Hi, we want our own disinfection robot for hospital wards and laboratories. It drives itself from room to room and disinfects with dry mist, UV-C light and filtered air, so that the night staff don't have to. Plan on 200 a year, as a middle-priced product. It has to pass ward doors and turn round where it stands in an 800 mm gap between beds, so keep it under 700 mm across, 1,300 mm high and 65 kg dry. It should do at least 0.7 m/s, cross 8 mm door sills and climb 1:12 ramps with a full load.

It carries 5 litres of dilute peroxide or hypochlorous acid and must put out at least 1.2 litres of mist an hour. Use a 25.6 V system, 400 W with everything running, 2.5 hours on a charge, and let it go and charge by itself. The lamps must be standard T8 tubes with G13 caps, which hospitals can buy anywhere. The screen is the 12 inch tablet we already use: 296 x 130 x 12 mm, VESA 75 on its back. Staff will also push the robot about by hand, so it needs a handle 850 to 1,000 mm up. A 150 N shove forward on that handle with the wheels blocked must not tip it over.

People will be near it. If it touches someone it must stop and not push on. Mist and lamps go off when anybody is around, and no finger may reach a tube. It gets wiped down daily, and a spill inside must not reach the electrics. We assemble and test in our own hall. For the rest we have the usual suppliers: machining, sheet metal, welding, castings, rubber, all the common plastics processes, printing, paint and plating, and circuit boards.

---

## What the brief comes down to

The budget is 59.2 kg dry and 64.2 kg full. Summing the pieces gives about 63 and 68 kg, so I size on 68 kg (667 N). Four cases decide the base:

- **Ramp:** 1:12 is 4.8 degrees. With 0.5 m/s² and about 12 N of rolling drag it takes 68 x (0.81 + 0.5) + 12 = 101 N.
- **Sill:** a caster must climb 8 mm.
- **Handle:** 150 N at 930 mm is 140 N m.
- **Energy:** 400 W for 2.5 h is 1,000 Wh.

## Options weighed

| Question | Taken | Rejected, and why |
|---|---|---|
| Drive axle | two wheels on the centre line, four casters | Axle 200 mm behind the centre: it sweeps 2 x (310 + 200) = 1,020 mm, against 800 allowed |
| Wheel mounting | sprung, 10 mm up and down | Fixed wheels: an 8 mm sill under the front casters lifts the middle by 8 x 207/380 = 4.4 mm, and the drive loses the floor |
| Tipping edge | two rollers 270 mm ahead of the centre | Casters alone: even one on the centre line touches only 208 mm ahead, which gives 618 x 0.221/0.93 = 147 N |
| Lamps | a bay at the rear, with guard and shutter | Tubes round the tower light all sides, but stand exposed to knocks and mist |
| Large covers | vacuum-formed | Injection tools for shells 724 mm tall don't pay at 200 a year |

The rear bay has a price: the robot must turn to light a whole room.

## Grip, torque and staying upright

Each wheel is a 170 mm hub motor, rated 5 N m with a 12 N m peak. At 90 rpm it runs at 0.8 m/s. The ramp asks 101 x 0.085/2 = 4.3 N m a wheel. A 5 N m brake in each motor holds 2 x 5/0.085 = 118 N, against 55 N of slope pull.

Four springs of 1.8 mm wire, shortened from 92 to 57.5 mm, give 50 N each. With the weight of the wheel units the tyres carry about 280 N and grip with 196 N at a friction of 0.7. The front casters carry about 200 N and need 200 x 0.785 = 157 N to climb 8 mm. The rollers ahead of them meet the sill first: they then carry about 159 N, and need 159 x 0.75 = 119 N to climb the 4 mm that they lack.

With the whole robot on its drive wheels, the axle sees 334 N at 39 mm from where its flat begins, just inside the carrier. That is 13 N m over 280 mm³, or 46 MPa, in 42CrMo4. Each wheel runs on two 6003 bearings. The carrier slides on two 12 mm rods in long ball bushes, and its seat opens downward, so a wheel drops out when its clamp is off.

The 9.53 mm steel floor plate keeps weight low and carries the rollers. These clear a level floor by 4 mm, so the casters steer freely. The 10.7 kg battery hangs in the floor to keep weight low too. Four steel plates, 3 kg in all, stand on the floor plate outside the wheels, on the axle line, and hold the robot down when the handle is shoved.

## Touching people

A quick stop of 2.4 m/s² from 0.8 m/s takes 133 mm plus reaction. No slim bumper gives that room. Lidar, depth camera and range sensors therefore slow the robot to 0.1 m/s near anything, and always in reverse. The bumper halves slide 10 mm and open their switches after 2 mm. At creep the stop takes about 3.5 of the 8 mm left.

## Liquid apart from electrics

The tank stands in front, on a plinth in a drip tray. Five litres fill about 330 mm of its height, below the upper hose ports. The pump hangs over a wing of the tray, and computer and process board sit outside the opposite side panel. All hose joints of tank, pump and mist chamber lie over the tray; the drain hose leaves it through a sealed gland.

The pump gives 3.6 l/h and the atomiser takes 1.5. The rest returns over a standpipe, which keeps 35 mm of liquid above the discs. The wetted parts that we make are PP and HDPE, and their seals are FKM.

## Lamps and air

Four 25 W tubes stand behind a stainless guard with 5 mm slots, 13 mm clear of the glass. The shutter turns on an upright shaft, so its weight loads no motor. Its 1.5 N m worm gearmotor presses with 1.5/0.12 = 12.5 N at the free edge and locks itself.

Room air enters at the rear, passes filter, plasma cell and fan, and leaves by the left flank through a closed duct and an ozone catalyst. The mist blower has its own intake. Electrics are cooled by draught alone.

## Materials and processes

| Pieces | Material | Process | What it asks of the shape |
|---|---|---|---|
| Floor plate | S235 | laser-cut, painted | flat, holes finished in a jig |
| Weights beside the wheels | S235 | laser-cut, zinc-plated | plain plates, threads in one edge |
| Deck, panels, shelf | 5052 | laser-cut, some bent | constant thickness |
| Brackets | DC01 | laser-cut, bent, zinc-plated | open bends |
| Rims, hub covers | 6061 | turned | seats cut in one chucking |
| Carriers | 6061 | milled | bores reamed in one set-up |
| Skirts, bumper, shells, head cap | ABS, ASA | vacuum-formed, routed | draft, no undercuts |
| Tank | HDPE | rotationally moulded | large radii, ports cut later |
| Mist chamber and head | PP | turned | round bodies |
| Air duct, outlet duct and hood | ABS V0 | injection-moulded | 1 degree of draft, no slides |
| Shoes, switch blocks, screen mount | PA12 | sintered | free shapes, no tool |

Motors, casters, battery, lidar, safety controller, lamps, pump and atomiser are bought.

## Cables, assembly and service

Leads rise through grommets in deck, panels and shelf. Motor leads pass through the bored axles. The base is built first, then tower frame, tray, air duct, lamp bay, tank, panels, mist chamber and shells. Wheels, casters, bumpers, battery and skirts go on last, so they come off first.

The rear skirt comes off with the robot standing and opens the fuses. To descale the atomiser, the mist head, stack, head cap and roof bridge come off, then four wing nuts; the chamber lid rises through the top plate. Battery and pump tube are workshop jobs.

## Check against the brief

The model that follows lacks the charging dock and six changes named below: the edges on the flanks, the presence sensors above them, the pockets on the lamp guard, the rollers at the rear, a rim on the shelf and coded board sockets. All seven hold up its release.

| Target | Verdict |
|---|---|
| Under 700 across, 1,300 high; turns in 800 | met: 620, 1,154 and 620 mm; 20 mm edges on the flanks bring each 620 to 660 |
| Under 65 kg dry | not shown: 59.2 kg budgeted, about 63 summed, which leaves 2 kg for what is still open; that must be drawn and added first |
| 0.7 m/s; 1:12 ramp | met: 0.8 m/s; 4.3 of 5 N m |
| 8 mm sill | to be tested: 119 N needed at the rollers, then 157 N at the casters; 196 available |
| 5 litres | met: about 330 mm deep, and the upper hose ports begin at 333 mm |
| 1.2 l/h of mist | to be tested at the nozzles; atomiser rated 1.5 |
| 25.6 V, 400 W | 400 W not shown: 25.6 x 2.4 + 24 x 12 = 349 W, and 18 W for the brakes, leave 33 W for the regulator's loss and the wheels. Up a ramp these need 67 x 0.8 = 54 W, so lamps or mist must pause there; the loss has to be worked out |
| 2.5 h | met as a budget, but only when new: with 5% kept for releasing the brakes, the 45 Ah pack gives 25.6 x 45 x 0.95/400 = 2.74 h when new, where 40 Ah would give 2.43 h. Its 24 cells of 15 Ah, 33 mm across and 140 mm long, stand five by five and take about 168 x 168 x 140 mm of the 190 x 190 x 158 mm case. Once 1 - 2.5/2.74 = 9% of the capacity has aged away it falls short, so a larger pack or a replacement interval has to be settled. The real draw must be measured |
| Charges by itself | to be tested: two rear contacts and an infrared receiver; their dock isn't in the model yet and has to be designed |
| T8 tubes, VESA 75 tablet | met: 26 mm tubes in G13 holders; 296 x 130 x 12 mm on a 75 mm square |
| Handle height; pushing by hand | met: 930 mm. Pushing is to be tested: a held button beside the handle frees the brakes, and a ramp then takes 68 x 0.81 + 12 = 67 N |
| 150 N shove | to be tested: 618 x 0.283/0.93 = 188 N upright, an estimated 165 N leaning with the casters swivelled forward. At the budgeted 59.2 kg that worst case falls to 165 x 59.2/63 = 155 N; without the steel weights it would be 165 x 56.2/63 = 147 N |
| Stops on touch | missed from the side: a push square from there opens no switch, for the bumper halves slide only fore and aft. Pressure-sensitive edges on both flanks must join the bumpers' loops; how they sit on the sliding halves, and how their leads follow, has to be worked out. Fore and aft it is to be tested, and relies on the sensors slowing it first |
| Off near people | missed beside the flanks: four presence sensors, one on each corner of the tower, open a hardware relay, so that no processor fault keeps mist on a person. But the front two see only what is ahead of them and the rear two what is behind them. Between them a strip about 230 mm wide, straight out from each flank, stays unseen and can hide a child. One more sensor on each flank, in series with the others, must close it; its place and lead have to be worked out. Ahead and behind it is to be tested. The rear two alone would see 180 degrees and leave the front to the processor. The front two sit under the screen, which hides what is over about 1 m high half a metre ahead; legs and hips stay in view |
| No finger at a tube | missed: the guard's 5 mm slots, and the 5.5 mm or less along its sides, stop even a child's finger of 6 mm, which 10.5 mm slots would let through; against those, they cost about a sixth of the light straight ahead and, since the 2.28 mm sheet shades what leaves at a slant, about 30% of it in all; against bare tubes the bars stop 2.5/7.5, a third, straight ahead. But at two corners, with the shutter open, the guard's notches for the hinge blocks leave gaps of about 20 x 20 mm beside the tubes' ends. Pockets on the guard, walled toward the tubes, must close these gaps, yet clear the hinge blocks in their swing and as the guard comes out; their shape has to be worked out, and a trial fit must show it |
| Disinfects | not shown: UV-C dose, spread of the mist and air cleaned per hour have to be worked out, then tested |
| Wipe-down; spills kept from electrics | wiping is to be tested, but spills are missed: the tray ends 43 mm behind the centre and the mist chamber's lower seal reaches 82 mm: a leak there can cross the flat shelf and follow the leads to the process board. A rim on the shelf, drained to the tray, must stop it |
| Middle price at 200 a year | not costed; pieces and tools must be priced before release |

Pulled backward against blocked casters, the robot may go over at an estimated 96 to 128 N. Two more rollers, 270 mm behind the centre, must raise that to 618 x 0.257/0.93 = 171 N upright, and the wheel driver has to make room for them; the leaning case and their climb over sills, forward and in reverse, have to be worked out.

Two more weak spots stay open. Some board sockets take each other's plugs: they must be coded apart, and the tied harness must be checked before first power-up. The arm of the air outlet is narrow: its pressure loss has to be worked out against the fan's 250 Pa, and its flow must be measured.

design.py (build123d, millimetres) builds the pieces and their assembly, and ends with product, the parts list, where each made piece names the folder of its shop programs. Its other words: bodies: what moves as one, the first standing still; joins: how the copies of a body hold; joints: a tree, each at 0 in the pose drawn; stops: copies that meet at the end of a range; rolls: how it runs on the floor; springs: their two ends; cables: drawn only; order: each copy with the way it comes from, and how far; show: about six seconds of the product at work; along: threaded on before the wire is fixed; bends: pressed aside as the other moves; carries: the load of its use; yearly: how many are made in a year; spec: the ratings, loads, sizes and flows of such a product; drives: what moves each axis; tools: tool points with their payload. Part 1 of 6:

FILE: design.py
"""Indoor disinfection service robot: dry mist, UV-C tubes and a filtered plasma air path on a differential-drive base."""
import math
from functools import cache

from build123d import *


# ---- Stock
WALL, TRIM_GAP = 3, 0.2  # formed covers, after drawing; play under their trimmed edges
PLATE, THICK_SHEET, SHEET, THIN_SHEET, TOP_T, BOARD_T = 4.76, 3.04, 2.28, 1.52, 6.35, 2
BEND_R = {THICK_SHEET: 4, SHEET: 2.5, THIN_SHEET: 1.6}
CLEAR = {3: 3.4, 4: 4.5, 5: 5.5, 6: 6.6}
PITCH = {3: 0.5, 4: 0.7, 5: 0.8, 6: 1, 10: 1, 12: 1, 16: 1.5, 22: 1, 36: 2, 60: 2}
PILOT = {2.9: 2.3, 3.5: 2.8, 4.2: 3.4}  # for thread-forming screws
SINK = {m: 2.24 * m for m in CLEAR}  # ISO 10642 heads
CLINCH = {3: (4.2, 6.3, 1.5), 5: (6.4, 8.7, 2)}  # clinch nuts: hole, body, height
DRAFT, MOULD_DRAFT, GLUE, LEAD_IN, RELIEF = 3, 1, 0.1, 0.5, 1.5  # RELIEF: under the crest of a 2 mm thread

# ---- Base covers
BUMPER_R, BUMPER_Z, BUMPER_TOP, BUMPER_LOW, BUMPER_EDGE, BUMPER_BORE = 310, 28, 76, 50, 4.5, 299
NOTCH_HALF, NOTCH_RAMP = 132, 32
BUMPER_STROKE, BUMPER_GAP, BUMPER_PLAY = 10, 12, 1.5  # each half slides in under the skirt; the gap between the halves, at the flanks
SKIRT_R, SKIRT_Z, SKIRT_TOP, SKIRT_EDGE, SKIRT_BORE, SEAM_GAP = 301, 30, 150, 8, 280, 1
REAR_SKIRT_ANGLES, FRONT_SKIRT_ANGLE = (16, 84), 84  # screws to both sides of the middle of each half
SKIRT_BRACKET_R, SKIRT_BRACKET_W, SKIRT_KNEE, SKIRT_SCREW_Z = 260, 20, 281, 92  # the rear half comes off with the robot standing, and opens fuses, battery plugs and safety controller
PORT_W, PORT_H, PORT_R, PORT_Z, PORT_LAP, PORT_BACK, PORT_MAGNET, MAGNET_POCKET = 118, 38, 12, 84, 8, 272, 49, 6.3
SOCKET_X, TAP_X, TAP_D, TAP_OUT, TAP_BARB, PORT_BOSS, PORT_SEAT = -30, 24, 22, 17, 22, 10, 3  # behind the port's cover
COUPLING_X, COUPLING_D, COUPLING_TAIL = -4, 16, 30  # takes the drain hose
SONAR_D, SONAR_Z, SONAR_ANGLE = 22, 104, 28  # degrees from the middle of each skirt half
DROP_D, DROP_R, DROP_Z, DROP_DIP, DROP_ANGLE = 12, 270, 179, 40, 30  # they look out through the slit, at the floor 250 past the casters, front and rear
SWITCH_D, SWITCH_ANGLE, CONTACT_X, CONTACT_Y, DOCK_D = 20, -60, 30, 294, 16  # at the rear
LINER_T, LINER_R, LINER_HUMP, LINER_FRONT, LINER_Z, LINER_H = 2, 286, 250, -168, SKIRT_TOP + 0.5, 28
COVER_R, COVER_Z, COVER_RIM, COVER_EDGE, LAND_Z = 301, 168, 22, 12, 226
RING_T, RING_OUT = 10, 7
WELL = [(108, 174, 4), (108, 150, 8), (190, 95, 30), (190, -150, 70)]  # half of the opening under the tower
RING_SCREWS = [(110, -158), (200, -40), (137, 152)]

# ---- Bumper guides, three to a half; each has its own origin between its screws, and y points the way that its half springs out
SHOES = {"Middle": ((0, 276), (-19, 19), (-40, 40), 14), "Left": ((248, 90), (-9, 19), (-10, 34), 28), "Right": ((-248, 90), (-19, 9), (-34, 10), 28)}  # origin, sides of neck and pad, pad's height
SHOE_W, SHOE_Y, SHOE_H, SHOE_PAD, SHOE_CAM, SHOE_SCREW, SHOE_PLAY = 38, (-8, 6, 28), 14, 4, 3, 12, 0.15  # SHOE_Y: rear edge, front of the cross bar, end of the tunnel's housing
SLEEVE_D, SLEEVE_L, SLEEVE_FLANGE, SLEEVE_SLOT = 7, 10.5, (12, 1.5), 7.4  # longer than the thickest floor plate, as rolled and painted
BLOCK_W, BLOCK_Y, BLOCK_H, BLOCK_PLAY, BLOCK_PEG, BLOCK_SCREW = 8.8, (-17, 11), 29, 0.3, -4.5, -12.5
RETURN_D, RETURN_WIRE, RETURN_COILS, RETURN_FREE, RETURN_Y, RETURN_Z = 8, 0.7, 10, 35, (-1, 25), 4.5  # 5 N each, 10 N at the end of the stroke
TOUCH_Y, TOUCH_Z, TOUCH_W, TOUCH_SCREWS, TOUCH_LEAF, TOUCH_LIFT = (-9, 11), (18, 28), 6, ((-5, 7), 24), 0.25, 1.5  # the switch opens after 2 mm, and its leaf rides on the shoe for the rest

# ---- Tower covers
FOOT_Z, TOP_Z, SEAM_Y = LAND_Z + RING_T + TRIM_GAP, 960, 30
FOOT_HALF, BELLY_HALF, WAIST_HALF, TOP_HALF, BELLY_Z, WAIST_Z = 218, 189, 169, 164, 625, 725
FOOT_Y, BELLY_Y, CHEST_Y, FACE_Y, BACK_Y = -172, -156, -84, -70, 175  # depths
SHOULDER_Z, CHEST_Z, FACE_Z = 618, 666, 785
SHOULDER_R, CHEST_R, FACE_R = 32, 55, 300
BELLY_CORNER, FACE_CORNER, BELLY_CROWN, FACE_CROWN = 42, 62, 6, 0.3  # plan radii; half angles of the crown
BACK_CORNERS = (85, 50)  # at foot and top
WINDOW_W, WINDOW_H, WINDOW_Z, WINDOW_LAP, WINDOW_T, WINDOW_STEP, WINDOW_PLAY = 70, 264, 430, 8, 6, 3.5, 0.6
FILLER_D, FILLER_CAP_D, FILLER_UP, MIC_D, MIC_Z = 58, 50, 40, 4, 745  # the gap round the cap takes up the scatter of tank and shell
STOP_D, STOP_HOLE, STOP_Y, STOP_Z = 22, 22.5, 85, 850
STOP_BRACKET_W, STOP_BRACKET_FOOT, STOP_NOTCH = 64, 34, 36  # backs the shell round the stop button
WATCH_D, WATCH_Z, FRONT_WATCH_Z, WATCH_ANGLE = 22, 780, 745, 35  # person sensors on all four corners: 110 degrees each, all round but for a strip 230 wide beside each flank
BUTTON_D, BUTTON_Z, BUTTON_ANGLE = 16, (890, 930), 25  # reset and brake release, beside the handle
VENT_W, VENT_H, VENT_Z, VENT_X = 6, 120, 340, (114, 126, 138)
VENT_MAT, VENT_LAP, SEAM_FOAM = 8, 5, 1.5  # carbon mats behind the vents and foam in the seams keep mist from the electrics
BOSS_Y, BOSS_REACH, BOSS_DEEP, BOSS_PAD, BRACKET_RISE, BRACKET_FOOT, BRACKET_W = 16, 36, 18, (24, 4, 24), 36, 30, 26  # shell fixings
HANDLE_D, HANDLE_X, HANDLE_OUT, HANDLE_R, HANDLE_Z, HANDLE_THREAD, HANDLE_FIX = 12.7, 62, 50, 26, 930, 12, 16

# ---- Head and screen
PLATE_Z = TOP_Z + SEAM_GAP
CAP_Z, CAP_HALF, CAP_DEPTH, CAP_CORNER = PLATE_Z + TOP_T, 157, 238, 60
CAP_SIDE, CAP_RISE, CAP_SLOPE, CAP_EDGE = 34, 26, 42, 8
HEAD_Y, ROOF_Z = (FACE_Y + BACK_Y) / 2, CAP_Z + CAP_SIDE + CAP_RISE
SLOT_W, SLOT_DEPTH = 208, 9
STACK_D, STACK_H, STACK_FLANGE, STACK_FLANGE_T, STACK_BOLT_R, STACK_THREAD = 76, 70, 104, 6, 46, 60
MIST_D, MIST_H, MIST_WAIST, MIST_CROWN, NOZZLE_D, HEAD_GASKET = 128, 54, 24, 96, 16, 3
FITTING_X, FITTING_SCREW, EYE_D = 83, 17, 16
SPEAKER_Y, SPEAKER_EAR, SOUND_D, SOUND_PITCH = 142, 41, 5, 8
SCREEN_W, SCREEN_H, SCREEN_T, SCREEN_TILT, SCREEN_Y, SCREEN_Z = 296, 130, 12, 30, -142, 863
VESA, MOUNT_W, MOUNT_WALL, MOUNT_PLATE, MOUNT_DROP, MOUNT_WAY, MOUNT_SCREWS = 75, 56, 2, 4, 63, 20, (18, 34)  # VESA 75
DEPTH_Y, DEPTH_SCREW, DEPTH_DIP = -110, 20, 35  # it sees the floor from 200 ahead of the bumper
HATCH = [(78, -46, 12), (78, -22, 6), (102, -22, 12), (102, 138, 12), (52, 138, 12), (52, 112, 6)]  # half of the top plate's opening, through which the mist chamber's lid lifts out
SPAN_W, SPAN_Y, SPAN_SCREWS = 80, (-59, 124), (25, (-53.5, 118))  # the bridge over it

# ---- Chassis
FLOOR_TOP, FLOOR_R, FLOOR_T = 30, 285, 9.53
FLOOR_UNDER = FLOOR_TOP - FLOOR_T
DECK_TOP = LAND_Z - WALL
BASE_POSTS, BASE_POST_D = [(112, 95), (146, -66), (50, -154)], 15.875
LINER_POSTS, LINER_POST_D = [(48, -262), (270, 0), (48, 267)], 12.7
CASTER_R, CASTER_H, CASTER_D, CASTER_W, CASTER_TRAIL, CASTER_WELL = 232, 98, 75, 24, 24, 128  # as far out as they swivel inside the skirt
FRONT_CASTER_ANGLE, REAR_CASTER_ANGLE, CASTER_EAR = 32, 38, 55
CASTER_SPAN, CASTER_FLANGE, CASTER_WIDE, CASTER_FEET, CASTER_BOLTS = 130, 20, 54, (79, 14), (38, 16)
ROLLER_AT, ROLLER_D, ROLLER_W, ROLLER_LIFT, ROLLER_PIN, ROLLER_PLAY = (32, -270), 40, 10, 4, 6, 0.5  # anti-tip rollers, just behind the front bumper's stroke and clear of a level floor
FORK_W, FORK_T, FORK_HEAD, FORK_RISE, FORK_SLOT, FORK_TAIL, FORK_SCREWS, FORK_BORE = 20, 6.35, 7, 9, 23, 56, (32, 48), 5.98  # lengths from the roller's pin
FORK_GAP, FORK_PIN_Z = ROLLER_W + 2 * ROLLER_PLAY, ROLLER_LIFT + ROLLER_D / 2 - FLOOR_UNDER
WHEEL_WELL = [(131, 24.5, 4), (171, 24.5, 4), (171, 87, 4), (227, 87, 4), (227, 27, 4), (237, 27, 4)]  # half of the opening through which a wheel drops out
DECK_WAY, WAY_D = (142, 90), 34
WEIGHT_X, WEIGHT_L, WEIGHT_H, WEIGHT_SCREW = (242.4, 252), 130, 77, 50  # steel plates outside the wheels, two to a side

# ---- Drive wheels and suspension
WHEEL_D, WHEEL_W, WHEEL_X, TRAVEL = 170, 45, 200, 10
RIM_D, RIM_BORE, RIM_W, RIM_BOLT_D, RIM_THREAD = 140, 126, 38, 133, 8
AXLE_END, AXLE_D, AXLE_SEAT, AXLE_COLLAR, AXLE_BORE, AXLE_FLAT = 15, 17, 20, 22, 8, 6.5
BEARING_D, BEARING_W, BEARING_Z, SEAL_D, HUB_D, HUB_Z = 35, 10, 17, 30, 46, 34  # bearing 6003
KEY_W, KEYWAY_W, KEY_L, KEY_Z, KEY_FLOOR, LEAD_SLOT = 6, 5.98, 12, 9, 6.5, (-15, -1)  # DIN 6885 key, in a P9 keyway
BRAKE_D, BRAKE_BORE, BRAKE_BOLT_R, FLANGE_BOLT_R, FLANGE_T, WEB_Z = 78, 40, 32, 30, 3, (3, 7)  # the brake sits inside the stator, on its web
CARRIER_X, CARRIER_T, CARRIER_L, CARRIER_H, CARRIER_CORNER = 148, 30, 100, 58, 5
CLAMP_W, CLAMP_L, CLAMP_T, CLAMP_SCREW, CLAMP_THREAD, CLAMP_GAP, CLAMP_ROOM, AXLE_WAY = 25, 42, 9.53, 13.5, 12, 0.5, 44, 15.2
ROD_D, ROD_Y, ROD_L, BUSH_D, BUSH_L, SEAT_T, BUFFER_L = 12, 35, 144, 21, 57, 2.5, 50  # linear ball bush LM12LUU
ROD_PILOT, ROD_FLOAT, ROD_WASHER = 9, 9.3, 3  # each front rod stands in a reamed hole; the carrier lines up the rear one before it is tightened
SPRING_D, SPRING_WIRE, SPRING_COILS, SPRING_FREE = 20, 1.8, 12, 92  # 50 N each: the tyres grip on a 10 mm sill, and the casters stay down on a ramp and in a quick stop
SPRING_Z = (WHEEL_D + CARRIER_H) / 2 + SEAT_T
SPRING_FITTED = FLOOR_TOP + ROD_L - SPRING_Z

# ---- Electrics in the base
BATTERY_W, BATTERY_L, BATTERY_H, BATTERY_Y, BATTERY_EARS, BATTERY_FLANGE, BATTERY_PLAY = 190, 190, 158, -23, (104, 75), 3, 2
BATTERY_Z, BATTERY_PLUG, BATTERY_SOCKET = FLOOR_UNDER - BATTERY_FLANGE, 80, 6  # it goes up through the floor, and hangs by its flange
GUARD_W, GUARD_GAP, GUARD_FLANGE, GUARD_SCREW_X = 110, 3, 22, 35
FUSE_Z, CONTACTOR_Z, CHARGE_Z, GUARD_EAR = 166, 128, 92, 42
REGULATOR_SIZE, REGULATOR_Y, REGULATOR_EAR = (74, 74, 30), 135, 43  # under the deck, which cools it
SAFETY_SIZE, SAFETY_BACK, SAFETY_Z, SAFETY_SOCKETS, SAFETY_PITCH, SAFETY_DEEP = (96, 38, 35), -50, 24, 11, 8, 4  # on a rear caster's bracket; its sockets face the rear skirt
DRIVER_Y, DRIVER_SCREWS = 180, (35, 70)
POWER_SIZE, POWER_LIFT, BOARD_MARGIN = (120, 146), 45, 5
POWER_PLUGS = {"battery": (-34, -52), "contactor": (0, -52), "driver": (34, -52), "disinfection": (-46, -14), "computer": (-50, 0), "12 V": (-50, 14), "link": (-48, 34), "coil": (50, -8), "safety": (50, 4), "switch": (50, 16),
               "dock": (0, 64), "range left": (36, 64), "range right": (-36, 64), "range front": (50, 34), "release": (18, 64), "brakes": (50, 56), "brake output": (50, -37)}
LIDAR_Y, LIDAR_Z, LIDAR_D, LIDAR_HOLE, LIDAR_BOLTS, LIDAR_WALL = -218, 130, 76, 79, 40, -176

# ---- Tower frame
POST, POST_X, FRONT_POST_Y = 20, 90, -50  # 20 x 20 profile, slot 6
BACK_IN = BACK_Y - WALL
REAR_POST_Y, PANEL_X = BACK_IN - POST / 2, POST_X + POST / 2
SHELF_Z, SHELF_HALF, SHELF_Y, SHELF_WAY, SHELF_WAY_D, PANEL_WAY_D = 640, 166, (-38, 97), (146, 70), 30, 28
PANEL_Z, PANEL_Y, PANEL_FLANGE, PANEL_SCREW_Z, PANEL_WAY = 248, (-60, 169), 28, (275, 605), (75, 480)
SHELF_SCREWS, REAR_SCREW_Z = (121, (-20, 80)), (270, 650)
COMPUTER_AT, ROUTER_AT, PROCESS_AT, PROCESS_SIZE, PROCESS_LIFT = (45, 372), (5, 470), (56, 552), (196, 100), 10
PROCESS_PLUGS = {"supply": (-82, -41), "lamps": (-42, -41), "pump": (-22, -41), "fan": (-10, -41), "plasma": (10, -41), "level": (22, -41), "leak": (35, -41), "limits": (49, -41), "link": (64, -41),
                 "atomiser": (-76, 41), "blower": (-38, 41), "shutter": (-20, 41), "rear left": (14, 41), "rear right": (29, 41), "air": (44, 41), "person": (58, 41), "usb": (86, 8)}
COMPUTER_SCREWS, ROUTER_EAR = (60, 58), 41
BALLAST_Y, BALLAST_Z, BALLAST_EAR = 50, (388, 428, 532, 572), 76
PUMP_X, PUMP_Z, PUMP_EAR, PUMP_PORT, PUMP_FIX = 121, 588, 29, (10, 43, 27), 24  # beside the tank, over the tray and clear of all electrics

# ---- Liquid and mist
TANK_HALF, TANK_Y, TANK_TOP, TANK_WALL, TANK_EDGE, NECK_L, NECK_THREAD = 68, (-138, -10), 610, 4, 14, 62, 36
TRAY_HALF, TRAY_Y, TRAY_WING, TRAY_H, TRAY_T = 78, (-147, 43), (162, -68), 24, 2.5
PLINTH, PLINTH_H, LEAK_AT = (100, 92), 10, (138, -94)  # the tank stands on a plinth, clear of spills
TANK_OUTLET, BULKHEAD_X, BULKHEAD_D, BULKHEAD_H = (-114, 267), 114, 16, 14  # every joint lies over the tray; the drain hose leaves it unbroken, through a sealed gland
DRAIN_X, DRAIN_Y, DRAIN_OUT, DRAIN_HOLE, SEATED = 60, 22, -130, 10.5, 0.8  # SEATED: what is left of each mm of a flat gasket
STRAP_Z, STRAP_W, STRAP_PLAY = 525, 24, 0.8
FEED_X, RETURN_X, ELBOW_OUT, BARB_L, BARB_Z, SPIGOT_D = 36, 11, 18, 18, PUMP_Z - PUMP_PORT[0], 10  # both hoses leave above the liquid
DIP_BARB_D, DIP_TIP, DIP_BEND = 4.5, 17, 40  # barbs for the 4 x 6 dip tubes; tip and bend from the tank's outer face
LEVEL_AT, LEVEL_HOLE, LEVEL_BOSS = (-84, 268), 16, 8
CHAMBER_Y, CHAMBER_D, CHAMBER_WALL, CHAMBER_H, END_D, END_SPIGOT, TIE_R = 22, 127, 5, 172, 150, 9, 69
CHAMBER_SEAT = 119  # bored in both ends of the tube, for the O-rings
CHAMBER_FLOOR_T, CHAMBER_LID_T, ATOMISER_D, ATOMISER_SEAT = 8, 14, 76, 5
STANDPIPE_AT, STANDPIPE_D, STANDPIPE_H = (-45, TANK_Y[1] + ELBOW_OUT - CHAMBER_Y), 12, 56  # from the chamber's centre; 35 mm of liquid over the discs
BLOWER_Y, BLOWER_EAR, BLOWER_W, BLOWER_EYE, BLOWER_EYE_D, GLAND_X, LID_FLATS = -34, 23, 30, (-8, 46), 48, 42, 130
FEED_AT = (-STANDPIPE_AT[0], STANDPIPE_AT[1])  # in the floor: run backward, the pump empties the chamber into the tank
RISER_D, RISER_WALL, RISER_DROP, RISER_PORT, BAFFLE_D = 44.45, 2.2, 51, 24, 52
RISER_LEAD, RISER_LEAD_ANGLE, RISER_LEAD_R = 2.5, 15, (2, 0.4)  # lead-in for the stack's O-ring (ISO 3601-2), rounded at its root and its tip
INTAKE_X, INTAKE_Y, INTAKE_WALL, INTAKE_H, INTAKE_LIFT, INTAKE_SCREWS = (-80, -44), (-17, 7), 2, 24, 4, ((-46, -33), 15)  # from the lid's centre: the blower's own duct, to the head cap's right side
INTAKE_MOUTH, INTAKE_FLARE, INTAKE_SLOT, INTAKE_COLLAR, INTAKE_MAT, EYE_FOAM = (-22, 58), (-54, -132), (68, 14), 8, 10, 3

# ---- Lamp bay and air path
LAMP_D, LAMP_L, LAMP_Z, LAMP_PLAY = 26, 437, 650, 0.8  # T8 tubes, G13 caps, IEC 60081: 437.4 over the caps and 451.6 over the pins at most
LAMP_X, LAMP_OUT = (-48, -20, 8, 36), (34, 18, 34, 18)  # staggered, so that fingers pass both sides of each tube; the outer two come out first
BAY_H, BAY_HALF, BAY_Y, BAY_FLANGE, BAY_SCREW_X, BAY_SCREW_DROP = 486, 79, 100, 27, 55, 20
BAY_LOW, BAY_HIGH, BAY_IN, BAY_FIX_Z = LAMP_Z - BAY_H / 2, LAMP_Z + BAY_H / 2, BAY_Y + THIN_SHEET, (420, 880)
LAMP_WIRE, LAMP_COLLAR, COLLAR_L = 8, 6, 3.5
GRILLE_X, GRILLE_FLANGE, GRILLE_OUT, GRILLE_POSTS, GRILLE_NOTCH = (-72, 60), 20, 60, ((-58, 13), 236), (18.5, 222)  # a channel, 13 clear of the tubes; its sides leave 5.5 to the bay and 4.6 to the open leaf
GRILLE_SLOT, GRILLE_BAR, GRILLE_ROWS, GRILLE_LAND = 5, 2.5, 55, 11  # no finger passes its slots, not even a child's
HINGE_X, HINGE_Y, HINGE_H, HINGE_SCREWS, LEAF_X, OPENING_HALF = 47, 154, 14, (-15, -7), (-72.5, 68.4), 73.5
HINGE_BACK, LEAF_Y, MOTOR_SCREWS = 8, BACK_IN - 0.4, ((-24, 9), 9)  # shut, the leaf draws its seal 0.4 onto the shell
LIMIT_SWITCHES = [(HINGE_X + x, HINGE_Y - HINGE_BACK) for x in (-22, 12)]  # an edge of the hinge block arrives over the first when shut, over the second when open
LIMIT_PITCH, LIMIT_GAP = 0.5, 0.6
SEAL_W, LEAF_STOP = 14, (HINGE_X + LEAF_Y - HINGE_Y - 3.5, 135)  # open, the leaf's heel meets two screw heads, 15 short of the nearest tube
DUCT, DUCT_WALL, DUCT_Z, DUCT_Y, FAN_BOLTS, DUCT_EAR, DOOR_SCREWS = 121.4, 2.8, 310, 77, 105, 30, (72, 48)
FILTER, FILTER_L, CELL_L, CELL_Z = 121, 40, 38, 16
FILTER_TAB, FAN_SIZE, FAN_T = (30, 20), 120, 38
OUTLET_W, OUTLET_H, OUTLET_WALL, OUTLET_FRONT, OUTLET_LIP, OUTLET_EDGE = 66, 86, 2, -2, 6, 5  # cleaned air leaves by the left flank, round the corner from the inlet
OUTLET_DRUM, OUTLET_ARM, OUTLET_LAP, OUTLET_JOINT = 114, 78, (90, 148), DUCT_Y - FAN_T - OUTLET_WALL  # over the lap, the air steps back from the duct into the hood
OUTLET_Y, OUTLET_Z = OUTLET_JOINT - OUTLET_WALL + OUTLET_W / 2, DUCT_Z + 8
OUTLET_D, OUTLET_PITCH, OUTLET_FOAM, OUTLET_GAP, CATALYST_L = 9.5, 11.5, 4, 2.6, 20


X, Y, Z = Vector(1, 0, 0), Vector(0, 1, 0), Vector(0, 0, 1)
UPRIGHT = (Align.CENTER, Align.CENTER, Align.MIN)


# ================================================================ Places and features
def tan(degrees):
    return math.tan(math.radians(degrees))


def polar(r, degrees):
    return r * math.cos(math.radians(degrees)), r * math.sin(math.radians(degrees))


def both(v):
    return -v, v


def grid(us, vs):
    return [(u, v) for u in us for v in vs]


def square(side):
    return grid(both(side / 2), both(side / 2))


def mirrored(spots):
    return [(s * u, *rest) for s in (1, -1) for u, *rest in spots]


def moved(spots, du, dv):
    return [(u + du, v + dv) for u, v in spots]


def circle_of(r, count, first=0):
    return [polar(r, first + 360 * k / count) for k in range(count)]


def at_x(x, spots):
    return [Vector(x, y, z) for y, z in spots]


def at_y(y, spots):
    return [Vector(x, y, z) for x, z in spots]


def at_z(z, spots=((0, 0),)):
    return [Vector(x, y, z) for x, y in spots]


def seat(point, normal=Z):
    """The place on a face: z along its normal, y as near upright as it can be."""
    across = Z.cross(Vector(normal))
    return Location(Plane(point, across if across.length > 1e-9 else X, normal))


def seats(points, normal=Z):
    return [seat(p, normal) for p in points]


def within(outer, inner):
    return [a * b for a in outer for b in inner]


def outline(points, plane=Plane.XY):
    """A face through corners (u, v), or (u, v, radius) where they are rounded."""
    face = Face(Wire.make_polygon([p[:2] for p in points]))
    for u, v, r in (p for p in points if len(p) == 3):
        face = face.fillet_2d(r, [face.vertices().sort_by_distance((u, v, 0))[0]])
    return plane * face


def symmetric(half):
    return [*half, *[(-u, *rest) for u, *rest in half[::-1]]]


def turned(profile, mode=Mode.ADD):
    revolve(outline(profile, Plane.XZ), Axis.Z, mode=mode)


def disc(d, z0, z1, mode=Mode.ADD):
    with Locations((0, 0, z0)):
        Cylinder(d / 2, z1 - z0, align=UPRIGHT, mode=mode)


def block(xs, ys, zs, r=0, mode=Mode.ADD):
    """A prism between two x, two y and two z, its upright edges rounded."""
    corners = [(xs[i], ys[j], *[r] * bool(r)) for i, j in ((0, 0), (1, 0), (1, 1), (0, 1))]
    extrude(outline(corners, Plane.XY.offset(zs[0])), zs[1] - zs[0], dir=Z, mode=mode)


def bosses(points, normal, d, height):
    with Locations(*seats(points, normal)):
        Cylinder(d / 2, height, align=UPRIGHT)


def holes(points, normal, d, depth):
    """Holes from a face with that normal."""
    with Locations(*seats(points, normal)):
        Cylinder(d / 2, depth, align=(Align.CENTER, Align.CENTER, Align.MAX), mode=Mode.SUBTRACT)


def core_pins(points, normal, d, depth):
    """What leaves moulded holes of that mean diameter: pins with 0.6 degrees of draft."""
    return [place * Rot(180, 0, 0) * Solid.make_cone(d / 2 + depth / 2 * tan(0.6), d / 2 - depth / 2 * tan(0.6), depth) for place in seats(points, normal)]


def tapped(points, normal, m, depth):
    """Blind threads, with the tap drill's run-out below them."""
    holes(points, normal, m, depth)
    holes(points, normal, m - PITCH[m], depth + 3 * PITCH[m])


def sunk(points, normal, m, depth):
    """Holes for countersunk screws."""
    with Locations(*seats(points, normal)):
        CounterSinkHole(CLEAR[m] / 2, SINK[m] / 2, depth, 90)


def folded(path, t, plane, width):
    """A bent strip: one face follows path in the plane, the metal lies to its left, and it runs half its width to each side."""
    ways = [(Vector(b) - Vector(a)).normalized() for a, b in zip(path, path[1:])]
    near, far = [], []
    for p, before, after in zip(path, [ways[0], *ways], [*ways, ways[-1]]):
        turn = before.cross(after).Z
        q = Vector(p) + Z.cross(before + after) * (t / (1 + before.dot(after)))
        near.append((*p, *[BEND_R[t] + t * (turn > 0)] * (abs(turn) > 1e-6)))
        far.append((q.X, q.Y, *[BEND_R[t] + t * (turn < 0)] * (abs(turn) > 1e-6)))
    extrude(outline(near + far[::-1], plane), width / 2, both=True)


def top_hat(span, height, flange, t):
    """The underside of a top-hat section with that room inside."""
    return [(-span / 2 - t - flange, 0), (-span / 2, 0), (-span / 2, height), (span / 2, height), (span / 2, 0), (span / 2 + t + flange, 0)]


# ================================================================ The skin
def eased(v, low, high):
    share = min(max((v - low) / (high - low), 0), 1)
    return share * share * (3 - 2 * share)


def half_width(z):
    """Half the tower's width at the seam: a tapering belly, a waist, and a slimmer upper tower."""
    belly = FOOT_HALF + (BELLY_HALF - FOOT_HALF) * (z - FOOT_Z) / (BELLY_Z - FOOT_Z)
    upper = WAIST_HALF + (TOP_HALF - WAIST_HALF) * (z - WAIST_Z) / (TOP_Z - WAIST_Z)
    return belly + (upper - belly) * eased(z, BELLY_Z, WAIST_Z)


def tower_points(side, z, half, depth, corner, crown):
    """Five points of a quarter section (side -1 front, 1 rear) with their normals in plan: flank, corner, crowned face."""
    (cos_d, sin_d), (cos_c, sin_c), sag = polar(1, DRAFT), polar(1, crown), tan(crown / 2)
    x = (half - corner / cos_d - tan(DRAFT) * (depth - corner * (cos_c + sin_c * sag))) / (1 - tan(DRAFT) * sag)
    y = depth - (x + corner * sin_c) * sag - corner * cos_c
    turns = [polar(1, a) for a in (DRAFT, DRAFT, (DRAFT + 90 - crown) / 2, 90 - crown, 90)]
    spots = [(half, 0), *((x + corner * c, y + corner * s) for c, s in turns[1:4]), (0, depth)]
    return [(Vector(u, SEAM_Y + side * v, z), Vector(c, side * s, 0)) for (u, v), (c, s) in zip(spots, turns)]


def tower_edges(points):
    a, b, c, d, e = points
    ma, mb, mc, md = (Vector(-p.X, p.Y, p.Z) for p in (a, b, c, d))
    face = Edge.make_three_point_arc(d, e, md) if abs(d.Y - e.Y) > 0.01 else Edge.make_line(d, md)
    return [Edge.make_line(a, b), Edge.make_three_point_arc(b, c, d), face, Edge.make_three_point_arc(md, mc, mb), Edge.make_line(mb, ma)]


def belly_y(z):
    return FOOT_Y + (BELLY_Y - FOOT_Y) * (z - FOOT_Z) / (SHOULDER_Z - FOOT_Z)


def front_points(y, z):
    share = eased(y, BELLY_Y, FACE_Y)
    return tower_points(-1, z, half_width(z), SEAM_Y - y, BELLY_CORNER + (FACE_CORNER - BELLY_CORNER) * share, BELLY_CROWN + (FACE_CROWN - BELLY_CROWN) * share)


def back_corner(z):
    return BACK_CORNERS[0] + (BACK_CORNERS[1] - BACK_CORNERS[0]) * (z - FOOT_Z) / (TOP_Z - FOOT_Z)


def rear_points(z):
    return tower_points(1, z, half_width(z), BACK_Y - SEAM_Y, back_corner(z), 0)


def tower_skin(side, wall, past=0):
    """Sections of the front or rear half, a wall inside its outer face; they run on past seam, foot and top by past."""
    low, high = FOOT_Z - past, TOP_Z + past
    if side > 0:
        rows = [rear_points(low + (high - low) * k / 40) for k in range(41)]
    else:
        corners = [(belly_y(low), low), (BELLY_Y, SHOULDER_Z, SHOULDER_R), (CHEST_Y, CHEST_Z, CHEST_R), (FACE_Y, FACE_Z, FACE_R), (FACE_Y, high), (0, high), (0, low)]
        spine = Wire([e for e in outline(corners).edges() if e.bounding_box().max.X < 0])
        rows = [front_points(p.X, p.Y) for p in sorted(spine.positions([k / 70 for k in range(71)]), key=lambda p: p.Y)]
    sections = []
    for k, row in enumerate(rows):
        points = []
        for (p, n), (a, _), (b, _) in zip(row, rows[max(k - 1, 0)], rows[min(k + 1, len(rows) - 1)]):
            lean = (b - a).dot(n) / (b - a).Z
            points.append(p - (Vector(n.X, n.Y, -lean).normalized() if 0 < k < len(rows) - 1 else n * math.hypot(1, lean)) * wall)
        flank = points[1] - points[0]
        points[0] += flank * ((SEAM_Y + side * (SEAM_GAP / 2 - past) - points[0].Y) / flank.Y)
        sections.append(points)
    return sections


def tower_wall(side, walls=(0, WALL), rows=slice(None)):
    """One tower shell as formed and trimmed, without its openings; or a layer between other depths, on some of its sections."""
    wires = []
    for outer, inner in zip(*(tower_skin(side, wall)[rows] for wall in walls)):
        rims = [Edge.make_line((s * outer[0].X, outer[0].Y, outer[0].Z), (s * inner[0].X, inner[0].Y, inner[0].Z)) for s in both(1)]
        wires.append(Wire([*tower_edges(outer), rims[0], *[e.reversed() for e in tower_edges(inner)[::-1]], rims[1].reversed()]))
    return Solid.make_loft(wires)


def tower_plan(z, grow=0):
    """The tower's outline at foot or top, laid on z = 0 and grown all round."""
    edges = []
    for row in (front_points(FOOT_Y if z == FOOT_Z else FACE_Y, z), rear_points(z)):
        edges += tower_edges([Vector(half_width(z) + grow / polar(1, DRAFT)[0], SEAM_Y), *(Vector(p.X, p.Y) + n * grow for p, n in row[1:])])
    face = Face(Wire(edges))
    return face if face.normal_at().Z > 0 else -face


def cover_curve(angle, wall, low):
    """The base cover's profile in one direction, a wall inside its outer face: a round rim that flows up to the land at the tower's foot."""
    ray = Edge.make_line((0, 0), polar(BUMPER_R, angle))
    reach = max(v.center().length for v in tower_plan(FOOT_Z, RING_OUT).outer_wire().intersect(ray).vertices()) + 4
    rim = COVER_R - COVER_RIM * tan(5)
    slope = math.degrees(math.atan2(LAND_Z - COVER_Z - COVER_RIM, rim - reach))
    drop = Vector(*polar(wall / polar(1, (85 - slope) / 2)[0], (95 - slope) / 2))
    return [(COVER_R + (COVER_Z - low) * tan(5) - wall, low), (rim - drop.X, COVER_Z + COVER_RIM - drop.Y, COVER_EDGE - wall), (reach - wall * tan(slope / 2), LAND_Z - wall, COVER_EDGE - wall), (100, LAND_Z - wall)]


def swept_round(profile):
    """A solid through the upright sections profile(angle), alike on both sides."""
    half = Solid.make_loft([outline(profile(a), Plane((0, 0, 0), (*polar(1, a), 0), (*polar(1, a - 90), 0))).outer_wire() for a in range(-90, 91, 5)])
    return half.fuse(half.mirror(Plane.YZ))


@cache
def skirt_body(wall=0, below=0):
    foot, top = SKIRT_R + below * tan(DRAFT) - wall, SKIRT_R - (SKIRT_TOP - wall - SKIRT_Z) * tan(DRAFT) - wall
    with BuildPart() as body:
        revolve(outline([(0, SKIRT_Z - below), (foot, SKIRT_Z - below), (top, SKIRT_TOP - wall, SKIRT_EDGE - wall), (0, SKIRT_TOP - wall)], Plane.XZ), Axis.Z)
    return body.part


def bumper_radius(z):
    return BUMPER_R - (z - BUMPER_Z) * tan(DRAFT)


def bumper_cone(wall, low=0):
    return Solid.make_cone(bumper_radius(low) - wall, bumper_radius(low + 100) - wall, 100, Plane.XY.offset(low))


def bumper_profile(wall, low=0):
    """The bumper seen from the front, less a wall: its top steps down across the middle."""
    shift = wall * math.tan(math.atan2(BUMPER_TOP - BUMPER_LOW, NOTCH_RAMP) / 2)
    half = [(NOTCH_HALF + shift, BUMPER_LOW - wall, 14 + wall), (NOTCH_HALF + NOTCH_RAMP + shift, BUMPER_TOP - wall, 14 - wall), (400, BUMPER_TOP - wall), (400, low)]
    return outline(symmetric(half), Plane.XZ)


@cache
def bumper_body(wall=0, below=0):
    low = BUMPER_Z - below
    with BuildPart() as body:
        add(bumper_cone(wall, low))
        extrude(bumper_profile(wall, low), 400, both=True, mode=Mode.INTERSECT)
        side = body.faces().filter_by(GeomType.CONE)[0]
        fillet([e for e in side.edges() if e.bounding_box().min.Z > low + 1], BUMPER_EDGE - wall)
    return body.part


@cache
def cap_body(wall=0, below=0):
    """The head cap, less a wall: a drafted side, a sloping roof and a flat top."""
    slope = math.degrees(math.atan2(CAP_RISE, CAP_SLOPE))
    eave = Vector(*polar(wall / math.cos(math.radians((85 - slope) / 2)), (95 - slope) / 2))
    rows = [(wall - below * tan(5), -below), (CAP_SIDE * tan(5) + eave.X, CAP_SIDE - eave.Y), (CAP_SIDE * tan(5) + CAP_SLOPE + wall * tan(slope / 2), CAP_SIDE + CAP_RISE - wall)]
    with BuildPart() as body:
        for inset, z in rows:
            with BuildSketch(Plane.XY.offset(z)):
                RectangleRounded(2 * (CAP_HALF - inset), CAP_DEPTH - 2 * inset, CAP_CORNER - inset)
        loft(ruled=True)
        fillet([e for e in body.edges() if e.bounding_box().size.Z < 0.01 and e.center().Z > 1], CAP_EDGE - wall)
    return body.part


@cache
def liner_body(wall=0):
    """The slit liner, less a wall: a flat floor and a hump round wheels and battery."""
    with BuildPart() as body:
        disc(2 * LINER_R + 60, -10 - wall, LINER_T - wall)
        with BuildSketch(Plane.XY.offset(LINER_T - wall)) as plan:
            Circle(LINER_HUMP - wall)
            with Locations((0, LINER_FRONT + wall)):
                Rectangle(600, 600, align=(Align.CENTER, Align.MIN), mode=Mode.INTERSECT)
            fillet([v for v in plan.vertices() if v.Y < -1], 40 - wall)
        extrude(amount=LINER_H + 6, taper=5)
        fillet([e for e in body.edges() if abs(e.center().Z - LINER_T + wall) < 0.01 and e.bounding_box().size.X < 2 * LINER_R], 5 + wall)
    return body.part


@cache
def tray_body(wall=0, above=0):
    """The drip tray, less a wall: it runs between the front posts, with a wing under the pump and a plinth under the tank."""
    grow, lean = above * tan(4) - wall, 35
    left, right, front, back, wing_x, wing_y = -TRAY_HALF - grow, TRAY_HALF + grow, TRAY_Y[0] - grow, TRAY_Y[1] + grow, TRAY_WING[0] + grow, TRAY_WING[1] + grow
    plan = [(left, front, 16 + grow), (wing_x, front, 40 + grow), (wing_x, wing_y, 16 + grow), (right, wing_y, 12 - grow), (right, back, 16 + grow), (left, back, 16 + grow)]
    with BuildPart() as body:
        extrude(outline(plan, Plane.XY.offset(TRAY_H + above)), wall - TRAY_H - above, taper=4)
        fillet(body.faces().sort_by(Axis.Z)[0].edges(), 6 - wall)
        for z, out in ((wall, PLINTH_H * tan(lean)), (wall + PLINTH_H, 0)):
            out += (wall - TRAY_T) * tan(45 - lean / 2)
            with BuildSketch(Plane((0, sum(TANK_Y) / 2, z))):
                RectangleRounded(PLINTH[0] + 2 * out, PLINTH[1] + 2 * out, 14 + out)
        loft(mode=Mode.SUBTRACT)
    return body.part


@cache
def tank_body(wall=0):
    """The tank, less a wall; its top front edge slopes as the shoulder does."""
    face = (FILLER * Pos(0, 0, -NECK_L - wall)).position
    front, top, r = TANK_Y[0] + wall, TANK_TOP - wall, TANK_EDGE + 1 - wall
    corners = [(front, TANK_Z + wall), (TANK_Y[1] - wall, TANK_Z + wall), (TANK_Y[1] - wall, top), (face.Y + (top - face.Z) / tan(SHOULDER_SLOPE), top), (front, face.Z + (front - face.Y) * tan(SHOULDER_SLOPE))]
    with BuildPart() as body:
        extrude(outline([(*c, r) for c in corners], Plane.YZ), TANK_HALF - wall, both=True)
        fillet([e for e in body.edges() if e.bounding_box().size.X < 0.01], TANK_EDGE - wall)
    return body.part


def skirt_radius(z):
    return SKIRT_R - (z - SKIRT_Z) * tan(DRAFT)


def skirt_seat(angle, z=SONAR_Z):
    """The place on the front skirt so many degrees from its middle."""
    return seat((*polar(skirt_radius(z), angle - 90), z), (*polar(1, angle - 90), tan(DRAFT)))


def flank_lean(z):
    return math.degrees(math.atan((half_width(z - 1) - half_width(z + 1)) / 2))


def flank_seat(y, z):
    """The place on the rear shell's left flank."""
    return seat((half_width(z) - (y - SEAM_Y) * tan(DRAFT), y, z), (1, tan(DRAFT), tan(flank_lean(z))))


def corner_seat(side, z, angle):
    """The place on a corner of the rear shell that looks so many degrees to that side of straight back."""
    way = Vector(*polar(1, 90 - angle))
    low, p, high = (rear_points(h)[2][0] + (way - rear_points(h)[2][1]) * back_corner(h) for h in (z - 1, z, z + 1))
    return seat((side * p.X, p.Y, z), (side * way.X, way.Y, (low - high).dot(way) / 2))


def front_corner_seat(side, z, angle):
    """The place on a corner of the front shell, between chest and face, that looks so many degrees to that side of straight ahead."""
    way, lean = Vector(*polar(1, angle - 90)), (FACE_Y - CHEST_Y) / (FACE_Z - CHEST_Z)
    rows = [front_points(CHEST_Y + (h - CHEST_Z) * lean, h)[2] for h in (z - 1, z, z + 1)]
    low, p, high = (q + (way - n) * FACE_CORNER for q, n in rows)
    return seat((side * p.X, p.Y, z), (side * way.X, way.Y, (low - high).dot(way) / 2))


def boss_x(z):
    """The screw of a shell boss that is bonded to the flank at this height."""
    return half_width(z) - (SEAM_Y - BOSS_Y) * tan(DRAFT) - (WALL + GLUE + BOSS_REACH) / polar(1, flank_lean(z))[0]


# ================================================================ Faces and hole patterns that several pieces share
SHOULDER_SLOPE = math.degrees(math.atan2(CHEST_Z - SHOULDER_Z, CHEST_Y - BELLY_Y))
FILLER = Pos(0, BELLY_Y, SHOULDER_Z) * Rot(SHOULDER_SLOPE, 0, 0) * Pos(0, FILLER_UP, 0)
WINDOW = seat((0, belly_y(WINDOW_Z), WINDOW_Z), (0, FOOT_Z - SHOULDER_Z, BELLY_Y - FOOT_Y))
STOP, OUTLET = flank_seat(STOP_Y, STOP_Z), flank_seat(OUTLET_Y, OUTLET_Z)
STOP_BRACKET = Pos(STOP.position.X - (PLATE_Z - STOP_Z) * tan(flank_lean(STOP_Z)) - WALL - 0.3, STOP_Y, PLATE_Z) * Rot(0, 0, DRAFT)
WATCHES, BUTTONS = [corner_seat(s, WATCH_Z, WATCH_ANGLE) for s in (1, -1)], [corner_seat(1, z, BUTTON_ANGLE) for z in BUTTON_Z]
FRONT_WATCHES = [front_corner_seat(s, FRONT_WATCH_Z, WATCH_ANGLE) for s in (1, -1)]
DROP_EYE = seat((0, DROP_R, DROP_Z), (0, 1, -tan(DROP_DIP)))
MOUNT = Pos(0, FACE_Y, SCREEN_Z)
SCREEN_BACK = Pos(0, SCREEN_Y - FACE_Y, 0) * Rot(90 - SCREEN_TILT, 0, 0) * Pos(0, 0, -SCREEN_T / 2)  # from the mount
EYE = seat((0, CAP_SIDE * tan(5) + CAP_SLOPE / 2 - CAP_DEPTH / 2, CAP_SIDE + CAP_RISE / 2), (0, -CAP_RISE, CAP_SLOPE))
NOZZLES = [seat((*polar((MIST_D + MIST_CROWN) / 4, a), (MIST_WAIST + MIST_H) / 2), (*polar(MIST_H - MIST_WAIST, a), (MIST_D - MIST_CROWN) / 2)) for a in range(45, 360, 90)]
CASTERS = [Rot(0, 0, a) * Pos(0, CASTER_R) for a in (*both(REAR_CASTER_ANGLE), 180 - FRONT_CASTER_ANGLE, 180 + FRONT_CASTER_ANGLE)]

ROLLER_SPOTS = [Pos(*spot) for spot in mirrored([ROLLER_AT])]
SKIRT_BRACKETS = [Rot(0, 0, s * a) for a in (*REAR_SKIRT_ANGLES, 180 - FRONT_SKIRT_ANGLE) for s in both(1)]
REAR = Rot(0, 0, 180)
GUIDES = within([REAR, Location()], [Pos(*origin, FLOOR_TOP) for origin, *_ in SHOES.values()])  # the front bumper's three, then the rear one's
DEPTH = Pos(0, DEPTH_Y - FACE_Y, -MOUNT_DROP) * Rot(DEPTH_DIP, 0, 0)  # from the mount
TANK_Z, SHELF_TOP, RING_TOP = DECK_TOP + TRAY_T + PLINTH_H, SHELF_Z + THICK_SHEET, LAND_Z + RING_T
TUBE_Z = SHELF_TOP + CHAMBER_FLOOR_T
LID_Z = TUBE_Z + CHAMBER_H
LID_TOP, RISER_Y, RISER_Z = LID_Z + CHAMBER_LID_T, HEAD_Y - CHAMBER_Y, LID_Z - RISER_DROP
RISER_L = round(ROOF_Z + 25 - RISER_Z)
GUARD_SPAN = BATTERY_L + 2 * GUARD_GAP
GUARD_BACK, GUARD_TOP = BATTERY_Y + GUARD_SPAN / 2 + THIN_SHEET, BATTERY_Z + BATTERY_H + GUARD_GAP + THIN_SHEET
BOSS_Z = (DECK_TOP + BRACKET_RISE, SHELF_Z - BRACKET_RISE, PLATE_Z - BRACKET_RISE)
HINGE_Z = (BAY_LOW + 2, BAY_HIGH - 2.2 - HINGE_H)
HOLDER_Z = LAMP_L / 2 + LAMP_PLAY + 5
FEED_PORT, RETURN_PORT = seat((FEED_X, TANK_Y[1], BARB_Z), Y) * Rot(0, 0, 180), seat((RETURN_X, TANK_Y[1], BARB_Z), Y)
LEVEL, DRAIN_PORT = seats(at_x(TANK_HALF, (LEVEL_AT, TANK_OUTLET)), X)
BULKHEAD_AT = (BULKHEAD_X, TANK_OUTLET[0])
INTAKE_Z = INTAKE_LIFT + INTAKE_H / 2
INTAKE = seat((INTAKE_Z * tan(5) - CAP_HALF, sum(INTAKE_MOUTH) / 2 - RISER_Y, INTAKE_Z), (-1, 0, tan(5)))  # on the head cap
PUMP_PLATE = seat((PUMP_X, FRONT_POST_Y - POST / 2, PUMP_Z), -Y)

caster_feet, caster_bolts = grid(*map(both, CASTER_FEET)), grid(*map(both, CASTER_BOLTS))
base_posts, ring_screws = mirrored(BASE_POSTS), mirrored(RING_SCREWS)
liner_posts = mirrored(LINER_POSTS)
weight_feet = mirrored(grid(WEIGHT_X, both(WEIGHT_SCREW)))
CASTER_TOP = CASTER_H + SHEET
SKIRT_BOSS_R = math.sqrt((skirt_radius(CASTER_TOP) - WALL) ** 2 - (BOSS_PAD[2] / 2) ** 2) - BOSS_REACH
caster_ears = grid(both(CASTER_EAR), [math.sqrt(SKIRT_BOSS_R ** 2 - CASTER_EAR ** 2) - CASTER_R])  # for the front skirt's bosses, and the safety controller's bracket
shoe_screws, touch_screws = grid(both(SHOE_SCREW), [0]), grid(TOUCH_SCREWS[0], [TOUCH_SCREWS[1]])
skirt_feet = grid(both(5), [SKIRT_BRACKET_R + 7])
clamp_screws, fork_screws = grid([0], both(CLAMP_SCREW)), grid([0], FORK_SCREWS)
guide_rods = grid(both(CARRIER_X), both(ROD_Y))
battery_ears = grid(both(BATTERY_EARS[0]), both(BATTERY_EARS[1]))
guard_feet = grid(both(GUARD_SCREW_X), both(GUARD_SPAN / 2 + 15))
guard_ears = grid(both(GUARD_EAR), (FUSE_Z, CONTACTOR_Z, CHARGE_Z))
safety_ears, regulator_ears = grid(both(CASTER_EAR), [0]), grid(both(REGULATOR_EAR), [0])
driver_screws = grid(both(DRIVER_SCREWS[0]), both(DRIVER_SCREWS[1]))
power_screws = grid(*(both(v / 2 - BOARD_MARGIN) for v in POWER_SIZE))
process_screws = grid((0, *both(PROCESS_SIZE[0] / 2 - BOARD_MARGIN)), both(PROCESS_SIZE[1] / 2 - BOARD_MARGIN))
lidar_feet = grid(both(22), [LIDAR_WALL + 18])
rim_screws, flange_screws, brake_screws = circle_of(RIM_BOLT_D / 2, 6), circle_of(FLANGE_BOLT_R, 3, 90), circle_of(BRAKE_BOLT_R, 3, 30)
tower_posts = grid(both(POST_X), (FRONT_POST_Y, REAR_POST_Y))
panel_screws = grid((FRONT_POST_Y, REAR_POST_Y), PANEL_SCREW_Z)
shelf_screws = grid(both(SHELF_SCREWS[0]), SHELF_SCREWS[1])
bracket_feet = grid(both(6.5), [BRACKET_FOOT - 9])
bracket_screws = [[(s * boss_x(z) + u, BOSS_Y + v) for s in both(1) for u, v in bracket_feet] for z in BOSS_Z]
computer_screws = grid(both(COMPUTER_SCREWS[0]), both(COMPUTER_SCREWS[1]))
router_screws, ballast_screws, pump_screws = grid(both(ROUTER_EAR), [0]), grid(both(BALLAST_EAR), [0]), grid([0], both(PUMP_EAR))
port_magnets = at_y(-PORT_BACK - 6, grid(both(PORT_MAGNET), [PORT_Z]))
drains, tank_ports = grid(both(DRAIN_X), [DRAIN_Y]), [(FEED_PORT, SPIGOT_D), (RETURN_PORT, SPIGOT_D), (DRAIN_PORT, SPIGOT_D), (LEVEL, LEVEL_HOLE)]
pump_plate_screws, stop_bracket_screws = grid([POST_X - PUMP_X], both(PUMP_FIX)), grid([10 - STOP_BRACKET_FOOT], both(20))
handle_ends, handle_screws = grid(both(HANDLE_X), [0]), grid(both(POST_X), both(HANDLE_FIX))
grille_posts = grid(GRILLE_POSTS[0], both(GRILLE_POSTS[1]))
tie_rods = [polar(TIE_R, a) for a in (34, 146, 214, 326)]
blower_screws, intake_screws = grid([0], both(BLOWER_EAR)), grid(INTAKE_SCREWS[0], [INTAKE_SCREWS[1]])
span_screws = grid(both(SPAN_SCREWS[0]), SPAN_SCREWS[1])
stack_screws = circle_of(STACK_BOLT_R, 4, 45)
fitting_screws = grid([0], both(FITTING_SCREW))
mount_screws = grid(both(MOUNT_SCREWS[0]), both(MOUNT_SCREWS[1]))
bay_screws = grid(both(BAY_SCREW_X), (BAY_LOW - BAY_SCREW_DROP, BAY_HIGH + BAY_SCREW_DROP))
holder_screws = grid(LAMP_X, (LAMP_Z - HOLDER_Z, LAMP_Z + HOLDER_Z))
holder_collars = [(x + math.copysign(LAMP_WIRE, z - LAMP_Z), z) for x, z in holder_screws]
motor_screws = grid(MOTOR_SCREWS[0], both(MOTOR_SCREWS[1]))
leaf_screws = grid([HINGE_X + x for x in HINGE_SCREWS], [z + HINGE_H / 2 for z in HINGE_Z])
duct_ears = grid(both(POST_X), both(DUCT_EAR))
door_screws = grid(both(DOOR_SCREWS[0]), both(DOOR_SCREWS[1]))

# Bent pieces: path, thickness, plane of the section, width
CASTER_FOLD = (top_hat(CASTER_SPAN, CASTER_H - FLOOR_TOP, CASTER_FLANGE, SHEET), SHEET, Plane.XZ, CASTER_WIDE)
GUARD_FOLD = (top_hat(GUARD_SPAN, GUARD_TOP - THIN_SHEET - FLOOR_TOP, GUARD_FLANGE, THIN_SHEET), THIN_SHEET, Plane.YZ, GUARD_W)
LIDAR_FOLD = ([(LIDAR_Y - 30, LIDAR_Z - FLOOR_TOP - SHEET), (LIDAR_WALL, LIDAR_Z - FLOOR_TOP - SHEET), (LIDAR_WALL, 0), (LIDAR_WALL + 27, 0)], SHEET, Plane.YZ, 64)
BRACKET_FOLD = ([(0, BRACKET_RISE + 9), (0, 0), (BRACKET_FOOT, 0)], SHEET, Plane.YZ, BRACKET_W)
SKIRT_FOLD = ([(SKIRT_BRACKET_R, 0), (SKIRT_KNEE, 0), *((skirt_radius(z) - WALL - 0.3, z - FLOOR_TOP) for z in (BUMPER_TOP + 2, SKIRT_SCREW_Z + 9))], SHEET, Plane.YZ, SKIRT_BRACKET_W)
SAFETY_FOLD = ([(SAFETY_BACK, SAFETY_Z + SAFETY_SIZE[1] / 2), (SAFETY_BACK, 0), (CASTER_WIDE / 2, 0)], SHEET, Plane.YZ, 2 * CASTER_EAR + 14)
GRILLE_FOLD = ([(GRILLE_X[0], GRILLE_FLANGE), *grid(GRILLE_X, [0]), (GRILLE_X[1], GRILLE_FLANGE)], SHEET, Plane.XZ, BAY_H - 2)
STOP_DROP = PLATE_Z - STOP_Z + STOP_BRACKET_W / 2
STOP_FOLD = ([(STOP_DROP * tan(flank_lean(STOP_Z)), -STOP_DROP), (0, 0), (-STOP_BRACKET_FOOT, 0)], THICK_SHEET, Plane.XZ, STOP_BRACKET_W)
PANEL_FOLDS = {s: ([(s * PANEL_FLANGE, SHELF_Z), (0, SHELF_Z), (0, PANEL_Z)][::s], THICK_SHEET, Plane.XZ.offset(-sum(PANEL_Y) / 2), PANEL_Y[1] - PANEL_Y[0]) for s in both(1)}
STRAP_DEPTHS = (FRONT_POST_Y - POST / 2 - TANK_Y[0] + STRAP_PLAY, TANK_Y[1] - FRONT_POST_Y - POST / 2 + STRAP_PLAY)
STRAP_FOLDS = [(top_hat(2 * (TANK_HALF + STRAP_PLAY), depth, PANEL_X - TANK_HALF - 4, THIN_SHEET), THIN_SHEET, Plane.XZ, STRAP_W) for depth in STRAP_DEPTHS]
BAY_FOLD = (symmetric([(1 - PANEL_X, BACK_IN - POST - THIN_SHEET), (-BAY_HALF, BACK_IN - POST - THIN_SHEET), (-BAY_HALF, BAY_Y)]), THIN_SHEET, Plane.XY.offset(LAMP_Z), BAY_H + 2 * BAY_FLANGE)
BAY_END_FOLDS = {s: ([(BAY_IN, s * BAY_FLANGE), (BAY_IN, 0), (BACK_IN - 0.5, 0)][::s], THICK_SHEET, Plane.YZ, 2 * BAY_HALF - 7) for s in both(1)}


# ================================================================ Covers of the base
def port_outline(grow=0):
    return outline([(x, PORT_Z + z, PORT_R + grow) for x, z in symmetric([(PORT_W / 2 + grow, s * (PORT_H / 2 + grow)) for s in both(1)])], Plane.XZ)
